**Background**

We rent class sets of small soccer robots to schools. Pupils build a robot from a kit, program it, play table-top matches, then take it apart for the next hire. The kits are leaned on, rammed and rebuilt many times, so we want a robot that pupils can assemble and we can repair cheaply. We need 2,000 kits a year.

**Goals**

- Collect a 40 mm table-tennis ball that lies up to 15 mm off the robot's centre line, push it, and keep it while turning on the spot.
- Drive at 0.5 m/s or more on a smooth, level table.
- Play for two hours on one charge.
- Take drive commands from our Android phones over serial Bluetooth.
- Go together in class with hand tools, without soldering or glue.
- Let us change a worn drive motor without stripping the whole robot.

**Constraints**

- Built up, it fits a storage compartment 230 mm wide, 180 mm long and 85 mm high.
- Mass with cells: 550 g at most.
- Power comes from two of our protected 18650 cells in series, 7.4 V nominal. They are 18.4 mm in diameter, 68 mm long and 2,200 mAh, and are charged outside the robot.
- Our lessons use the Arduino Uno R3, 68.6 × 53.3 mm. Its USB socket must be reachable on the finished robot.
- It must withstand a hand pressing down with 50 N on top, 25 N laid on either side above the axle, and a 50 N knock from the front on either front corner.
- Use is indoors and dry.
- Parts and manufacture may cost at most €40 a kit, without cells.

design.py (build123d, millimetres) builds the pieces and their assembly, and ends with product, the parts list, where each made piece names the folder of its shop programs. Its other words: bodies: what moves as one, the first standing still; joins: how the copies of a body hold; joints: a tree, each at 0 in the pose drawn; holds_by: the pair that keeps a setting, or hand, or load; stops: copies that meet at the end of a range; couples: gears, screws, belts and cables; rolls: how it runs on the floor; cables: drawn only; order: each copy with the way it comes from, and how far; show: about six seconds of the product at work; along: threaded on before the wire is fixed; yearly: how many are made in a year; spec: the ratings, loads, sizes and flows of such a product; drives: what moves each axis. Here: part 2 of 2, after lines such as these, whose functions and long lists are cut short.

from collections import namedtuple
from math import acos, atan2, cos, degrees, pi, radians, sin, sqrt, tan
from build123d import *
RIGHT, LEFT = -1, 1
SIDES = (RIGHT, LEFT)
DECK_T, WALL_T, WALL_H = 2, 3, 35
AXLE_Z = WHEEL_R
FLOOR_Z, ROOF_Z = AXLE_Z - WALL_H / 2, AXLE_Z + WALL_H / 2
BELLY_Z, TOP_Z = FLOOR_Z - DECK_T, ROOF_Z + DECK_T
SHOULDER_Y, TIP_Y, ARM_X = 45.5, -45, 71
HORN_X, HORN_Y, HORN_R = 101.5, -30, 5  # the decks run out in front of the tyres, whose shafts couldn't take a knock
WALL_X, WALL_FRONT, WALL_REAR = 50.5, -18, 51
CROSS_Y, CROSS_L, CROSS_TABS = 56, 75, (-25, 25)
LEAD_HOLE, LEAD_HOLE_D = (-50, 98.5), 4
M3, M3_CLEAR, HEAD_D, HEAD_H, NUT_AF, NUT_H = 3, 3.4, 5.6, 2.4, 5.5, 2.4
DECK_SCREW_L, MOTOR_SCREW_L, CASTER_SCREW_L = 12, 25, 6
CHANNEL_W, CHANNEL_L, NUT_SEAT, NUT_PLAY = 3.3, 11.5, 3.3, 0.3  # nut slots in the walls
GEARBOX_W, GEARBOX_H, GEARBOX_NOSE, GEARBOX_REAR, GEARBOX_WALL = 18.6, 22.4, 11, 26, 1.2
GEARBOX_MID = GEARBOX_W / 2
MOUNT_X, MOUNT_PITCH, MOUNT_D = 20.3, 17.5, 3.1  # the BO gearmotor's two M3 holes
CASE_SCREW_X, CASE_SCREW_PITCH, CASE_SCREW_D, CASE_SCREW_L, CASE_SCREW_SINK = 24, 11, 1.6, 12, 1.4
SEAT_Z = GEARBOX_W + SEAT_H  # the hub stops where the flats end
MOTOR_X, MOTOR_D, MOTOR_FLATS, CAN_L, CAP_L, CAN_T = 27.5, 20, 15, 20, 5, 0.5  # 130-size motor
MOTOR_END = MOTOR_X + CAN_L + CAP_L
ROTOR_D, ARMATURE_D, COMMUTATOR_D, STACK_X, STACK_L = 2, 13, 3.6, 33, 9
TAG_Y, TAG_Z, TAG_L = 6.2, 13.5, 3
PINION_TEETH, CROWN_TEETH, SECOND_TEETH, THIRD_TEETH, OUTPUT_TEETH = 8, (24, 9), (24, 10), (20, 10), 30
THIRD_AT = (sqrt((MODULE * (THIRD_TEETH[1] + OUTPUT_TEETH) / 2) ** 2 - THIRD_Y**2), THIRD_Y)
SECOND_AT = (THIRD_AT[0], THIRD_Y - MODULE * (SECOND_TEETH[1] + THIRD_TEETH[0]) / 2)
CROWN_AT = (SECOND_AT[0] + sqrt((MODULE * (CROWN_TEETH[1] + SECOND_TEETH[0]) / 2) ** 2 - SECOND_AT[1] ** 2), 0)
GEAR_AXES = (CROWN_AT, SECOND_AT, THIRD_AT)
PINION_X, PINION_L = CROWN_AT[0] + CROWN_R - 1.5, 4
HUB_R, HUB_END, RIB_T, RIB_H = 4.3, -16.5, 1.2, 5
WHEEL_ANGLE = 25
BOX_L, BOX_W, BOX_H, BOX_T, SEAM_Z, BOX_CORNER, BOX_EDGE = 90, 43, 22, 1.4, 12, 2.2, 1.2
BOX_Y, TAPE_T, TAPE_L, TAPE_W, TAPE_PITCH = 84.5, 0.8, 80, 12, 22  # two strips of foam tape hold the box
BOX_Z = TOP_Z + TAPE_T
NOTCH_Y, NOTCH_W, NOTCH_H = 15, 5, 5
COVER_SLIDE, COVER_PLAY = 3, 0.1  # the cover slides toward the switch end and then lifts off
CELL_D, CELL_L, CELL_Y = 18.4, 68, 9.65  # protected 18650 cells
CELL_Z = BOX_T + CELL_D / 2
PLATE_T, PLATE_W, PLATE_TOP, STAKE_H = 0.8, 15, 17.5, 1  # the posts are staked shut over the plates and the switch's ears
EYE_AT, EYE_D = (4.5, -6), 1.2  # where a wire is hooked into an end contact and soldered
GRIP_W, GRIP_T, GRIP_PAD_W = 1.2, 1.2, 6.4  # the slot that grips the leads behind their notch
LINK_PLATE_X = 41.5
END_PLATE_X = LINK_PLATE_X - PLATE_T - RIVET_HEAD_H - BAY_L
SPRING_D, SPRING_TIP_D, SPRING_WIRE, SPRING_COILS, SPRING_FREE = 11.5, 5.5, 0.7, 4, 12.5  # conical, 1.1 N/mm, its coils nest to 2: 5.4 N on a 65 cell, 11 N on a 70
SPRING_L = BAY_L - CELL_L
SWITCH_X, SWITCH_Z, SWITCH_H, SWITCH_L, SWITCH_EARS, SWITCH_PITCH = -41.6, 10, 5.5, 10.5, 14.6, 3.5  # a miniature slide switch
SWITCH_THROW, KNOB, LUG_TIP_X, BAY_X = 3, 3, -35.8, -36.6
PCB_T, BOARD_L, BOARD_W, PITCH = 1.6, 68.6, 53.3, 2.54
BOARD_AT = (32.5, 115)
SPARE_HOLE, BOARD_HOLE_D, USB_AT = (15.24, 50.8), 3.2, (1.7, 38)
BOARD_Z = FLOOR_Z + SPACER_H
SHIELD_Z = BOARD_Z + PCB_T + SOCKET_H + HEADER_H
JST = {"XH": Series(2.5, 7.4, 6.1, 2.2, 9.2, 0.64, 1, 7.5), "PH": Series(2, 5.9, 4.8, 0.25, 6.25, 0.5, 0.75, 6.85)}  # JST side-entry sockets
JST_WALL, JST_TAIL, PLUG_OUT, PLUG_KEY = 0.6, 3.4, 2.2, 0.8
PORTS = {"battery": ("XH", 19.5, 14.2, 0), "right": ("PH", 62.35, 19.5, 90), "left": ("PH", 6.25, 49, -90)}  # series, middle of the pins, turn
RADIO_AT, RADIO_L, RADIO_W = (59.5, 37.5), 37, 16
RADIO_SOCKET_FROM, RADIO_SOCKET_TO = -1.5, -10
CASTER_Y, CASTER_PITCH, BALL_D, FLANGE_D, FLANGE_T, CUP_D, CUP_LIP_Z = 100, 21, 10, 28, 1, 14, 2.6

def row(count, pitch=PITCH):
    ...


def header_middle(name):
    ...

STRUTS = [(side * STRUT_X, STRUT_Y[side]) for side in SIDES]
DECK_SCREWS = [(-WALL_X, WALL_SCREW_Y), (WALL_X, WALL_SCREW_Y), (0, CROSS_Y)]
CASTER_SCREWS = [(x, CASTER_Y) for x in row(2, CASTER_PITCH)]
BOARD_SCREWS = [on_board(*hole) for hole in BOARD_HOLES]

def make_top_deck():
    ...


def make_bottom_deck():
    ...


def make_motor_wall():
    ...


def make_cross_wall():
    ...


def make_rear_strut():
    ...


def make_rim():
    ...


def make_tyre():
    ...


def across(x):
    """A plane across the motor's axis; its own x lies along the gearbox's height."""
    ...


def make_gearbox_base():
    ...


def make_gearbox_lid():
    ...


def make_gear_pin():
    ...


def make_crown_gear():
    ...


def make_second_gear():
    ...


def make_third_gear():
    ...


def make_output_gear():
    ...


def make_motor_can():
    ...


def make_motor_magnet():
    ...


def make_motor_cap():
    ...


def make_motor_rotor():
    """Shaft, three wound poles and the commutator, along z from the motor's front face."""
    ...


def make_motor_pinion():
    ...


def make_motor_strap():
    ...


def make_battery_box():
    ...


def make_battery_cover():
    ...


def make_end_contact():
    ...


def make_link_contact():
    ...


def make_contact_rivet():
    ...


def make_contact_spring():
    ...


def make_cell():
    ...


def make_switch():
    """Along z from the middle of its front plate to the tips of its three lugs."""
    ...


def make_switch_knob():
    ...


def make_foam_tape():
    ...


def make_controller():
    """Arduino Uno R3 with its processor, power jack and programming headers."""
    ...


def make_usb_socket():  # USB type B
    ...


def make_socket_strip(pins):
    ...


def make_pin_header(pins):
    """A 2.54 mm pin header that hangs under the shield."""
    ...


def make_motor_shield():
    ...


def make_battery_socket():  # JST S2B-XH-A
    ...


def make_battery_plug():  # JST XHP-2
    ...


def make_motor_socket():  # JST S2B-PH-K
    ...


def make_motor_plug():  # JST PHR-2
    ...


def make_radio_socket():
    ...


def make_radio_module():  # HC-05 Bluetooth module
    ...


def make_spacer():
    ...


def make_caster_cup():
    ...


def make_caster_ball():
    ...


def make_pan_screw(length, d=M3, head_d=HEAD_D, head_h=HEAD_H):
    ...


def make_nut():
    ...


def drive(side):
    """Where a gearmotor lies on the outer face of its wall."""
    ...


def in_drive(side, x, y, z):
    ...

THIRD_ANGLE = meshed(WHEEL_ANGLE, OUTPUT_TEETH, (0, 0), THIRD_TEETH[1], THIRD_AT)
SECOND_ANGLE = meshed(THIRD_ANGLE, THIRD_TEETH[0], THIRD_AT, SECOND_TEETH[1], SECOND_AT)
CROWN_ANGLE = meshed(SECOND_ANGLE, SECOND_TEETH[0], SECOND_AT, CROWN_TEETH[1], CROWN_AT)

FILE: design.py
ROTOR_ANGLE = CROWN_ANGLE * CROWN_TEETH[0] / PINION_TEETH + 180 / PINION_TEETH - 90
WHEEL = Pos(0, 0, SEAT_Z - HUB_END) * Rot(0, 0, WHEEL_ANGLE)
ROTOR = across(MOTOR_X).location * Rot(0, 0, ROTOR_ANGLE)
MOUNTS = [Pos(MOUNT_X, y) for y in row(2, MOUNT_PITCH)]
FLIP = Rot(180, 0, 0)
NUT_TURNS = (0, 0, 90)  # flats against the ends of each nut slot
BOX = Pos(0, BOX_Y, BOX_Z)
BOARD = Pos(*BOARD_AT, BOARD_Z) * Rot(0, 0, 180)
SHIELD = Pos(*BOARD_AT, SHIELD_Z) * Rot(0, 0, 180)


def port(name):
    """Where a socket and its plug lie on the shield."""
    _, u, v, turn = PORTS[name]
    return SHIELD * Pos(u, v, PCB_T) * Rot(0, 0, turn)


def in_box(x, y, z=CELL_Z, way=1):
    """A place in the battery box with z along the cells."""
    return BOX * Plane((x, y, z), (0, way, 0), (way, 0, 0)).location


if __name__ == "__main__":
    motor_wall, rim, tyre, nut, spacer, tape = make_motor_wall(), make_rim(), make_tyre(), make_nut(), make_spacer(), make_foam_tape()
    gearbox_base, gearbox_lid, gear_pin, strap = make_gearbox_base(), make_gearbox_lid(), make_gear_pin(), make_motor_strap()
    crown_gear, second_gear, third_gear, output_gear = make_crown_gear(), make_second_gear(), make_third_gear(), make_output_gear()
    can, magnet, cap, rotor, pinion = make_motor_can(), make_motor_magnet(), make_motor_cap(), make_motor_rotor(), make_motor_pinion()
    deck_screw, motor_screw, caster_screw = make_pan_screw(DECK_SCREW_L), make_pan_screw(MOTOR_SCREW_L), make_pan_screw(CASTER_SCREW_L)
    case_screw = make_pan_screw(CASE_SCREW_L, CASE_SCREW_D, 2 * CASE_SCREW_D, 1.3)
    end_plate, rivet, spring, cell = make_end_contact(), make_contact_rivet(), make_contact_spring(), make_cell()
    strut, motor_socket, motor_plug = make_rear_strut(), make_motor_socket(), make_motor_plug()
    sockets, pins = {n: make_socket_strip(n) for n in (6, 8, 10)}, {n: make_pin_header(n) for n in (6, 8, 10)}
    end_face, link_face = END_PLATE_X + PLATE_T / 2, LINK_PLATE_X - PLATE_T / 2
    assembly = Compound(children=[
        Pos(0, 0, BELLY_Z) * make_bottom_deck(),  # Bottom deck-1
        Pos(0, 0, ROOF_Z) * make_top_deck(),  # Top deck-1
        *[drive(s) * Pos(0, 0, -WALL_T) * motor_wall for s in SIDES],  # Motor wall
        Pos(0, CROSS_Y + WALL_T / 2, AXLE_Z) * Rot(90, 0, 0) * make_cross_wall(),  # Cross wall-1
        *[Plane((x - WALL_T / 2, y, AXLE_Z), (0, 1, 0), (1, 0, 0)).location * strut for x, y in STRUTS],  # Rear strut
        *[Pos(x, y, TOP_Z) * Rot(0, 0, 30) * deck_screw for x, y in DECK_SCREWS],  # Deck screw
        *[Pos(x, y, BELLY_Z) * FLIP * deck_screw for x, y in DECK_SCREWS],  # Deck screw
        *[Pos(x, y, ROOF_Z - NUT_SEAT - NUT_H) * Rot(0, 0, turn) * nut for (x, y), turn in zip(DECK_SCREWS, NUT_TURNS)],  # Deck nut
        *[Pos(x, y, FLOOR_Z + NUT_SEAT) * Rot(0, 0, turn) * nut for (x, y), turn in zip(DECK_SCREWS, NUT_TURNS)],  # Deck nut
        *[drive(s) * gearbox_base for s in SIDES],  # Gearbox base
        *[drive(s) * gearbox_lid for s in SIDES],  # Gearbox lid
        *[drive(s) * Pos(CASE_SCREW_X, y, GEARBOX_W - CASE_SCREW_SINK) * case_screw for s in SIDES for y in row(2, CASE_SCREW_PITCH)],  # Gearbox screw
        *[drive(s) * Pos(*at) * gear_pin for s in SIDES for at in GEAR_AXES],  # Gear pin
        *[drive(s) * Pos(*CROWN_AT) * Rot(0, 0, CROWN_ANGLE) * crown_gear for s in SIDES],  # Crown gear
        *[drive(s) * Pos(*SECOND_AT) * Rot(0, 0, SECOND_ANGLE) * second_gear for s in SIDES],  # Second gear
        *[drive(s) * Pos(*THIRD_AT) * Rot(0, 0, THIRD_ANGLE) * third_gear for s in SIDES],  # Third gear
        *[drive(s) * Rot(0, 0, WHEEL_ANGLE) * output_gear for s in SIDES],  # Output gear
        *[drive(s) * can for s in SIDES],  # Motor can
        *[drive(s) * Pos(0, 0, GEARBOX_MID) * Rot(turn, 0, 0) * Pos(0, 0, -GEARBOX_MID) * magnet for s in SIDES for turn in (0, 180)],  # Motor magnet
        *[drive(s) * cap for s in SIDES],  # Motor cap
        *[drive(s) * ROTOR * rotor for s in SIDES],  # Motor rotor
        *[drive(s) * ROTOR * Pos(0, 0, PINION_X - MOTOR_X) * pinion for s in SIDES],  # Motor pinion
        *[drive(s) * strap for s in SIDES],  # Motor strap
        *[drive(s) * at * Pos(0, 0, GEARBOX_W) * motor_screw for s in SIDES for at in MOUNTS],  # Motor screw
        *[drive(s) * at * Pos(0, 0, -WALL_T - NUT_H) * nut for s in SIDES for at in MOUNTS],  # Motor nut
        *[drive(s) * WHEEL * rim for s in SIDES],  # Rim
        *[drive(s) * WHEEL * tyre for s in SIDES],  # Tyre
        Pos(0, CASTER_Y) * make_caster_cup(),  # Caster cup-1
        Pos(0, CASTER_Y, BALL_D / 2) * make_caster_ball(),  # Caster ball-1
        *[Pos(x, y, BELLY_Z - FLANGE_T) * FLIP * caster_screw for x, y in CASTER_SCREWS],  # Caster screw
        *[Pos(x, y, FLOOR_Z) * nut for x, y in CASTER_SCREWS],  # Caster nut
        *[Pos(x, y, FLOOR_Z) * spacer for x, y in BOARD_SCREWS],  # Spacer
        *[Pos(x, y, BOARD_Z + PCB_T) * deck_screw for x, y in BOARD_SCREWS],  # Board screw
        *[Pos(x, y, BELLY_Z - NUT_H) * nut for x, y in BOARD_SCREWS],  # Board nut
        BOARD * make_controller(),  # Controller-1
        BOARD * Pos(*USB_AT, PCB_T) * make_usb_socket(),  # USB socket-1
        BOARD * Pos(*header_middle("analogue"), PCB_T) * sockets[6],  # Socket strip 6-1
        *[BOARD * Pos(*header_middle(name), PCB_T) * sockets[8] for name in ("power", "low")],  # Socket strip 8
        BOARD * Pos(*header_middle("high"), PCB_T) * sockets[10],  # Socket strip 10-1
        SHIELD * make_motor_shield(),  # Motor shield-1
        SHIELD * Pos(*header_middle("analogue")) * pins[6],  # Pin header 6-1
        *[SHIELD * Pos(*header_middle(name)) * pins[8] for name in ("power", "low")],  # Pin header 8
        SHIELD * Pos(*header_middle("high")) * pins[10],  # Pin header 10-1
        port("battery") * make_battery_socket(),  # Battery socket-1
        port("battery") * make_battery_plug(),  # Battery plug-1
        *[port(name) * motor_socket for name in ("right", "left")],  # Motor socket
        *[port(name) * motor_plug for name in ("right", "left")],  # Motor plug
        SHIELD * Pos(*RADIO_AT, PCB_T) * make_radio_socket(),  # Radio socket-1
        SHIELD * Pos(RADIO_AT[0] + RADIO_SOCKET_TO, RADIO_AT[1], PCB_T) * make_radio_module(),  # Radio module-1
        *[Pos(0, BOX_Y + y, TOP_Z) * tape for y in row(2, TAPE_PITCH)],  # Foam tape
        BOX * make_battery_box(),  # Battery box-1
        BOX * make_battery_cover(),  # Battery cover-1
        *[in_box(end_face - PLATE_T, s * CELL_Y) * end_plate for s in SIDES],  # End contact
        in_box(link_face, 0) * make_link_contact(),  # Link contact-1
        *[in_box(x, s * CELL_Y) * rivet for x in (end_face, link_face + PLATE_T) for s in SIDES],  # Contact rivet
        in_box(end_face, CELL_Y) * spring,  # Contact spring-1
        in_box(link_face, -CELL_Y, way=-1) * spring,  # Contact spring-2
        in_box(end_face + SPRING_L, CELL_Y) * cell,  # Cell-1
        in_box(link_face - SPRING_L, -CELL_Y, way=-1) * cell,  # Cell-2
        in_box(SWITCH_X, -CELL_Y, SWITCH_Z) * make_switch(),  # Switch-1
        in_box(SWITCH_X, -CELL_Y + SWITCH_THROW / 2, SWITCH_Z) * make_switch_knob(),  # Switch knob-1
    ])


# ---------------------------------------------------------------- product
def copies(name, *numbers):
    return [f"{name}-{n}" for n in numbers]


GEARMOTOR = "BO gearmotor 6 V 1.2 A, 130 motor with 1:48 gearbox"
UNO = "Arduino Uno R3 controller board, 7 to 12 V"
CASTER = "flanged steel ball caster, 10 mm ball"
STOCK_WHEEL = "wheel 65 x 27 for BO gearmotors, rubber tyre on a five-spoke rim"
HOLDER = "battery holder for two 18650 cells, 90 x 43 x 22, with sliding cover, 3 A slide switch and leads"
NAMES = {RIGHT: "right", LEFT: "left"}
NUMBERS = {RIGHT: 1, LEFT: 2}
WIRE_D = 1.4  # 24 AWG stranded


def gearmotor_part(material, finish, grams):
    return {"bought": GEARMOTOR, "material": material, "finish": finish, "grams": grams}


def holder_part(material, finish, grams):
    return {"bought": HOLDER, "material": material, "finish": finish, "grams": grams}


def gearmotor_copies(n):
    single = ("Gearbox base", "Gearbox lid", "Crown gear", "Second gear", "Third gear", "Output gear", "Motor can", "Motor cap", "Motor rotor", "Motor pinion", "Motor strap")
    double = [c for name in ("Gearbox screw", "Motor magnet") for c in copies(name, 2 * n - 1, 2 * n)]
    return [f"{name}-{n}" for name in single] + double + copies("Gear pin", 3 * n - 2, 3 * n - 1, 3 * n)


def drive_bodies(side):
    name, n = NAMES[side], NUMBERS[side]
    return {f"{name} wheel": [f"Output gear-{n}", f"Rim-{n}", f"Tyre-{n}"], f"{name} third gear": [f"Third gear-{n}"], f"{name} second gear": [f"Second gear-{n}"],
            f"{name} crown gear": [f"Crown gear-{n}"], f"{name} rotor": [f"Motor rotor-{n}", f"Motor pinion-{n}"]}


def drive_joints(side):
    places = {"wheel": (0, 0), "third gear": THIRD_AT, "second gear": SECOND_AT, "crown gear": CROWN_AT, "rotor": (STACK_X, 0)}
    return [{"name": f"{NAMES[side]} {what}", "type": "hinge", "on": "chassis", "moves": f"{NAMES[side]} {what}", "at": in_drive(side, *at, GEARBOX_MID),
             "axis": [0, 1, 0] if what == "rotor" else [1, 0, 0]} for what, at in places.items()]


def drive_couples(side):
    name, n = NAMES[side], NUMBERS[side]
    stages = (("third gear", "wheel", -OUTPUT_TEETH / THIRD_TEETH[1], "Third gear", "Output gear"),
              ("second gear", "third gear", -THIRD_TEETH[0] / SECOND_TEETH[1], "Second gear", "Third gear"),
              ("crown gear", "second gear", -SECOND_TEETH[0] / CROWN_TEETH[1], "Crown gear", "Second gear"),
              ("rotor", "crown gear", side * CROWN_TEETH[0] / PINION_TEETH, "Motor pinion", "Crown gear"))
    return [{"follows": f"{name} {a}", "drive": f"{name} {b}", "ratio": ratio, "between": [f"{p}-{n}", f"{q}-{n}"], "unit": True} for a, b, ratio, p, q in stages]


def drive_steps(side):
    n, out, inward = NUMBERS[side], [side, 0, 0], [-side, 0, 0]
    return [{"group": f"{NAMES[side]} side", "steps": [
                {"put": [f"Motor wall-{n}"]},
                {"put": gearmotor_copies(n), "from": out, "travel": 20},
                {"put": copies("Motor screw", 2 * n - 1, 2 * n), "from": out, "travel": 30},
                {"put": copies("Motor nut", 2 * n - 1, 2 * n), "from": inward, "travel": 10}]},
            {"put": [f"@{NAMES[side]} side"], "from": [0, 0, 1], "travel": 40},
            {"put": [f"Deck nut-{n + 3}"], "from": inward, "travel": 10},
            {"put": [f"Deck screw-{n + 3}"], "from": [0, 0, -1], "travel": 20}]


def wire(colour, *points):
    return {"d": WIRE_D, "finish": f"{colour} plastic", "through": [["chassis", list(at), list(way)] for at, way in points]}


def at_plug(name, pole, out):
    """A point of a wire that runs into its plug, so far behind the plug's back, and its way there."""
    size = JST[PORTS[name][0]]
    at, ahead = ((port(name) * Pos(row(2, size.pitch)[pole], y - size.mouth - PLUG_OUT - out, size.height / 2)).position for y in (0, 1))
    return tuple(at), tuple(ahead - at)


def motor_wire(side, pole, colour):
    tag = in_drive(side, MOTOR_END + TAG_L, side * (TAG_Y if pole else -TAG_Y), TAG_Z)
    slack = [((-59 - 2 * pole, 79 - 2 * pole, 31 + 6 * pole), (0.45, 1, 0.15 - 0.15 * pole))] if side == RIGHT else []
    return wire(colour, (tag, (0, 1, 0)), *slack, at_plug(NAMES[side], pole, 2), at_plug(NAMES[side], pole, -2.4))


def in_bay(x, y, z, way):
    """A point of a lead behind the switch."""
    return (x, BOX_Y + y, BOX_Z + z), way


def at_eye(side, way):
    """Where a wire is soldered to the back of an end contact."""
    return in_bay(END_PLATE_X - PLATE_T / 2 - 0.4, side * CELL_Y + EYE_AT[0], CELL_Z + EYE_AT[1], way)


def battery_wire(pole, colour, inside, slack):
    """From the box through its grip and notch, down through the top deck and round the boards' rear edge into the battery plug.

    Its crimped contact passes the deck's hole and is then clicked into the plug."""
    shift = (pole - 0.5) * (WIRE_D + 0.1)
    x, y, z = LEAD_HOLE[0], LEAD_HOLE[1] - shift, SEAM_Z - NOTCH_H / 2 - shift
    grip = [in_bay(at - BOX_L / 2, NOTCH_Y, z, (-1, 0, 0)) for at in (BOX_T + GRIP_T + 0.4, 0.5)]
    return wire(colour, *inside, *grip, ((x - 0.6 + shift / 2, y, BOX_Z + z - 6), (0, 0, -1)), ((x, y, ROOF_Z), (0, 0, -1)), *slack,
                at_plug("battery", pole, 0), at_plug("battery", pole, -2.4))


HOLDER_COPIES = ["Battery box-1", *copies("End contact", 1, 2), "Link contact-1", *copies("Contact rivet", 1, 2, 3, 4), *copies("Contact spring", 1, 2), "Switch-1", "Switch knob-1"]
PORT_COPIES = ["Battery socket-1", *copies("Motor socket", 1, 2)]
HEADER_COPIES = ["Pin header 6-1", "Pin header 8-1", "Pin header 8-2", "Pin header 10-1"]
SOCKET_COPIES = [name.replace("Pin header", "Socket strip") for name in HEADER_COPIES]
ABOVE, BELOW = [0, 0, 1], [0, 0, -1]

product = {
    "name": "Acrylic soccer robot",
    "yearly": 2000,
    "pieces": {
        "Bottom deck": {"folder": "bottom_deck", "material": "acrylic", "finish": "#e8161b plastic"},
        "Top deck": {"folder": "top_deck", "material": "acrylic", "finish": "#e8161b plastic"},
        "Motor wall": {"folder": "motor_wall", "material": "acrylic", "finish": "black plastic"},
        "Cross wall": {"folder": "cross_wall", "material": "acrylic", "finish": "black plastic"},
        "Rear strut": {"folder": "rear_strut", "material": "acrylic", "finish": "black plastic"},
        "Motor shield": {"folder": "motor_shield", "material": "FR4", "finish": "#14457d plastic"},
        # Each M3 screw is bought with a nylon patch that locks it, since locking fluid crazes acrylic; it is named by its plain standard
        "Deck screw": {"bought": f"ISO7045 M3x{DECK_SCREW_L}", "material": "steel", "finish": "nickel"},
        "Board screw": {"bought": f"ISO7045 M3x{DECK_SCREW_L}", "material": "steel", "finish": "nickel"},
        "Motor screw": {"bought": f"ISO7045 M3x{MOTOR_SCREW_L}", "material": "steel", "finish": "nickel"},
        "Caster screw": {"bought": f"ISO7045 M3x{CASTER_SCREW_L}", "material": "steel", "finish": "nickel"},
        **{f"{use} nut": {"bought": "ISO4032 M3", "material": "steel", "finish": "nickel"} for use in ("Deck", "Motor", "Caster", "Board")},
        "Gearbox base": gearmotor_part("ABS", "#eadfcd plastic", 4),
        "Gearbox lid": gearmotor_part("ABS", "#eadfcd plastic", 4),
        "Gearbox screw": gearmotor_part("steel", "zinc steel", 0.25),
        "Gear pin": gearmotor_part("steel", "steel", 0.25),
        "Crown gear": gearmotor_part("acetal (POM)", "white plastic", 0.4),
        "Second gear": gearmotor_part("acetal (POM)", "white plastic", 0.5),
        "Third gear": gearmotor_part("acetal (POM)", "white plastic", 0.5),
        "Output gear": gearmotor_part("acetal (POM)", "white plastic", 1.5),
        "Motor can": gearmotor_part("steel", "zinc steel", 5.5),
        "Motor magnet": gearmotor_part("ferrite", "dark grey paint", 2),
        "Motor cap": gearmotor_part("PA6", "black plastic", 0.9),
        "Motor rotor": gearmotor_part("steel", "copper", 7),
        "Motor pinion": gearmotor_part("acetal (POM)", "white plastic", 0.1),
        "Motor strap": gearmotor_part("PVC", "#d9c6dc plastic", 0.5),
        "Rim": {"bought": STOCK_WHEEL, "material": "ABS", "finish": "#ffd90f plastic", "grams": 11},
        "Tyre": {"bought": STOCK_WHEEL, "material": "rubber NR", "finish": "black rubber", "grams": 18},
        "Caster cup": {"bought": CASTER, "material": "steel", "finish": "zinc steel", "grams": 9},
        "Caster ball": {"bought": CASTER, "material": "steel", "finish": "chrome", "grams": 4},
        "Spacer": {"bought": "nylon spacer 6 x 3.2 x 5", "material": "PA6", "finish": "black plastic", "grams": 0.1},
        "Controller": {"bought": UNO, "material": "FR4", "finish": "#14457d plastic", "grams": 19},
        "USB socket": {"bought": UNO, "material": "steel", "finish": "nickel", "grams": 3},
        # Sockets, headers and plugs have brass contacts; the material named is that of their bodies
        **{f"Socket strip {n}": {"bought": UNO, "material": "PBT-GF30", "finish": "black plastic", "grams": n / 10} for n in (6, 8, 10)},
        **{f"Pin header {n}": {"bought": f"pin header 1 x {n}, 2.54 mm, 3 A", "material": "PBT-GF30", "finish": "black plastic", "grams": n / 20} for n in (6, 8, 10)},
        "Battery socket": {"bought": "JST XH side-entry socket S2B-XH-A, 2 poles, 3 A", "material": "PA6", "finish": "white plastic", "grams": 0.3},
        "Battery plug": {"bought": "JST XH plug XHP-2 with crimp contacts, keyed, 3 A", "material": "PA6", "finish": "white plastic", "grams": 0.2},
        "Motor socket": {"bought": "JST PH side-entry socket S2B-PH-K, 2 poles, 2 A", "material": "PA6", "finish": "white plastic", "grams": 0.2},
        "Motor plug": {"bought": "JST PH plug PHR-2 with crimp contacts, keyed, 2 A", "material": "PA6", "finish": "white plastic", "grams": 0.1},
        "Radio socket": {"bought": "right-angle socket strip 1 x 6, 2.54 mm", "material": "PBT-GF30", "finish": "black plastic", "grams": 0.6},
        "Radio module": {"bought": "HC-05 Bluetooth module on ZS-040 carrier, 5 V 40 mA", "material": "FR4", "finish": "#1d6b48 plastic", "grams": 4},
        "Foam tape": {"bought": "double-sided foam tape 12 x 0.8, 80 long", "material": "foam", "finish": "black rubber", "grams": 0.2},
        "Battery box": holder_part("ABS", "#26272a plastic", 12.5),
        "Battery cover": holder_part("ABS", "#26272a plastic", 8),
        "End contact": holder_part("brass", "nickel", 1.6),
        "Link contact": holder_part("brass", "nickel", 3.7),
        "Contact rivet": holder_part("brass", "brass", 0.25),
        "Contact spring": {**holder_part("spring steel", "nickel", 0.4), "active_coils": SPRING_COILS, "free_length": SPRING_FREE},
        "Switch": holder_part("brass", "blackened steel", 1),
        "Switch knob": holder_part("PA6", "black plastic", 0.1),
        "Cell": {"bought": "protected 18650 lithium-ion cell, 3.7 V 2200 mAh, 18.4 x 68", "material": "steel", "finish": "#3b6fc9 plastic", "grams": 46},
    },
    "bodies": {"chassis": ["Bottom deck-1"], **drive_bodies(RIGHT), **drive_bodies(LEFT), "ball": ["Caster ball-1"], "knob": ["Switch knob-1"]},
    "joins": [
        *[[f"Rim-{n}", f"Output gear-{n}", "press"] for n in (1, 2)],  # each tyre needs no join: its beads grip between the lips, and the keys drive it
        *[[tape, other, "glue"] for tape in copies("Foam tape", 1, 2) for other in ("Top deck-1", "Battery box-1")],
        ["Battery cover-1", "Battery box-1", "snap"],
        ["Contact spring-1", "End contact-2", "solder"],
        ["Contact spring-2", "Link contact-1", "solder"],
        *[[part, "Motor shield-1", "solder"] for part in HEADER_COPIES + PORT_COPIES + ["Radio socket-1"]],
        *[[part, "Controller-1", "solder"] for part in SOCKET_COPIES + ["USB socket-1"]],
        # Shield, radio and leads are plugged into spring contacts and pull out by hand
        *[[header, socket, "press"] for header, socket in zip(HEADER_COPIES, SOCKET_COPIES)],
        ["Radio module-1", "Radio socket-1", "press"],
        *[[socket.replace("socket", "plug"), socket, "press"] for socket in PORT_COPIES],
    ],
    "joints": [
        *drive_joints(RIGHT),
        *drive_joints(LEFT),
        {"name": "caster", "type": "ball", "on": "chassis", "moves": "ball", "at": [0, CASTER_Y, BALL_D / 2], "axis": [1, 0, 0],
         "range": [-180, 180]},  # the ball rolls without end about every axis
        {"name": "switch", "type": "slide", "on": "chassis", "moves": "knob", "at": [SWITCH_X, BOX_Y - CELL_Y, BOX_Z + SWITCH_Z], "axis": [0, 1, 0],
         "range": [-SWITCH_THROW, 0], "holds_by": ["Switch knob-1", "Switch-1"]},  # the switch's own detent, which isn't drawn
    ],
    "stops": [{"joint": "switch", "at": at, "between": ["Switch knob-1", "Switch-1"]} for at in (-SWITCH_THROW, 0)],
    "couples": drive_couples(RIGHT) + drive_couples(LEFT),
    # The gearmotor's own figures at 6 V; the tyres slip at about 0.036 N m
    "drives": [{"joint": f"{NAMES[s]} wheel", "by": [f"Motor can-{NUMBERS[s]}", f"Motor rotor-{NUMBERS[s]}"], "rated": 0.03, "peak": 0.08, "speed": 1200} for s in SIDES],
    "rolls": {"along": [0, -1, 0], "wheels": [["right wheel", "Tyre-1"], ["left wheel", "Tyre-2"], ["caster.turn", "Caster ball-1"]]},
    # Battery rail: two 18650 cells in series, 7.4 V (8.4 V full), 2.4 A at most with both motors stalled. A short wire joins the plus contact to the
    #   slide switch, which breaks the red lead; both leads end in a keyed 3 A plug, behind which lies a resettable 2 A fuse.
    # Motor rail: the fused battery rail feeds a DRV8833 (2.7 to 10.8 V; two bridges of 1.5 A, 2 A at peak). A red and a white wire reach each motor from
    #   a keyed 2 A plug, which doesn't fit the battery's socket. The duty gives a motor 6 V: 0.25 A running, 0.6 A with its tyre slipping, 1.2 A stalled.
    #   Each bridge chops at 1.25 A, which also holds a reversal; with both wheels held fast the chip loses 1.4 W and stays under 100 C.
    # Logic rail: 5 V, 0.1 A from the controller's regulator, for the radio, through the headers. VIN is fed through a Schottky diode, so neither the
    #   controller's jack nor its USB lead reaches cells or motors, and the switch always stops the drives.
    # The robot has no brakes, encoders or sensors; the controller sets the duty by a divider on A0, and stops when the cells run low or the radio's link drops.
    "cables": [
        wire("red", at_eye(RIGHT, (-0.5, -1, 0.2)), in_bay(BAY_X, -CELL_Y, SWITCH_Z - 1.2, (-0.2, -0.3, 1))),
        battery_wire(0, "red", [in_bay(BAY_X, SWITCH_PITCH - CELL_Y + 0.25, SWITCH_Z, (0, 1, 0)), in_bay(BAY_X, NOTCH_Y - 5.4, SWITCH_Z, (0, 1, 0))],
                     [((-44, 104, 43), (1, 1, -0.1)), ((-15, 115, 42), (1, 0.2, 0)), ((8.5, 118, 39), (1, 0, -0.2))]),
        battery_wire(1, "black", [at_eye(LEFT, (-1, 0.1, 0.4))],
                     [((-47.5, 101, 33), (0.2, 0.4, -1)), ((-39.5, 109.5, 22), (0.6, 1, 0)), ((-27, 117, 27.5), (1, 0.1, 0.35)), ((6.5, 117, 36.5), (1, 0, 0.1))]),
        *[motor_wire(side, pole, colour) for side in SIDES for pole, colour in enumerate(("red", "white"))],
    ],
    "order": [
        {"put": ["Bottom deck-1"]},
        {"put": ["Caster cup-1", "Caster ball-1"], "from": BELOW, "travel": 15},
        {"put": copies("Caster screw", 1, 2), "from": BELOW, "travel": 20},
        {"put": copies("Caster nut", 1, 2), "from": ABOVE, "travel": 10},
        {"put": copies("Spacer", 1, 2, 3), "from": ABOVE, "travel": 10},
        {"put": ["Controller-1", "USB socket-1", *SOCKET_COPIES], "from": ABOVE, "travel": 20},
        {"put": copies("Board screw", 1, 2, 3), "from": ABOVE, "travel": 25},
        {"put": copies("Board nut", 1, 2, 3), "from": BELOW, "travel": 15},
        {"group": "shield", "steps": [
            {"put": ["Motor shield-1"]},
            {"put": HEADER_COPIES, "from": BELOW, "travel": 10},
            {"put": [*PORT_COPIES, "Radio socket-1"], "from": ABOVE, "travel": 15},
            {"put": ["Radio module-1"], "path": [[6.5, 0, 0], [0, 0, 15]]}]},
        {"put": ["@shield"], "from": ABOVE, "travel": 20},
        *drive_steps(RIGHT),
        *drive_steps(LEFT),
        {"put": ["Cross wall-1"], "from": ABOVE, "travel": 40},
        {"put": copies("Deck nut", 3, 6), "from": [0, -1, 0], "travel": 10},
        {"put": ["Deck screw-6"], "from": BELOW, "travel": 20},
        *[{"put": [f"Deck nut-{NUMBERS[s]}"], "from": [-s, 0, 0], "travel": 10} for s in SIDES],
        *[{"put": [f"Motor plug-{NUMBERS[s]}"], "from": [s, 0, 0], "travel": 10} for s in SIDES],
        {"put": copies("Rear strut", 1, 2), "from": ABOVE, "travel": 40},
        {"group": "top", "steps": [
            {"put": ["Top deck-1"]},
            {"put": copies("Foam tape", 1, 2), "from": ABOVE, "travel": 10},
            {"put": HOLDER_COPIES, "from": ABOVE, "travel": 10}]},
        {"put": ["@top"], "from": ABOVE, "travel": 20},
        {"put": copies("Deck screw", 1, 2, 3), "from": ABOVE, "travel": 20},
        {"put": ["Battery plug-1"], "from": [0, 1, 0], "travel": 15},
        *[{"put": [f"Rim-{NUMBERS[s]}", f"Tyre-{NUMBERS[s]}"], "from": [s, 0, 0], "travel": 20} for s in SIDES],
        *[{"put": [cell], "from": ABOVE, "travel": 25} for cell in copies("Cell", 1, 2)],
        {"put": ["Battery cover-1"], "path": [[-COVER_SLIDE, 0, 0], [0, 0, 25]]},
    ],
    "show": [
        {"move": {"switch": -SWITCH_THROW}, "seconds": 0.4},
        {"move": {"switch": 0}, "seconds": 0.4},
        {"move": {"roll": 260}, "seconds": 2.4},
        {"move": {"roll": 120}, "seconds": 1.4},
        {"move": {"roll": 340}, "seconds": 1.4},
    ],
    "spec": {
        "grams": 481,
        "volts": 7.4,
        "loads": [  # a hand on the battery cover, a wheel's rating of 2.5 kg laid on its arm, and a knock from another robot on a deck's front corner
            {"on": "Battery cover-1", "newtons": 50, "way": BELOW, "at": [0, BOX_Y, BOX_Z + BOX_H]},
            {"on": "Top deck-1", "newtons": 25, "way": BELOW, "at": [-WALL_X, 0, TOP_Z]},
            {"on": "Top deck-1", "newtons": 50, "way": [0, 1, 0], "at": [HORN_X - HORN_R, TIP_Y, TOP_Z - DECK_T / 2]}]},
}
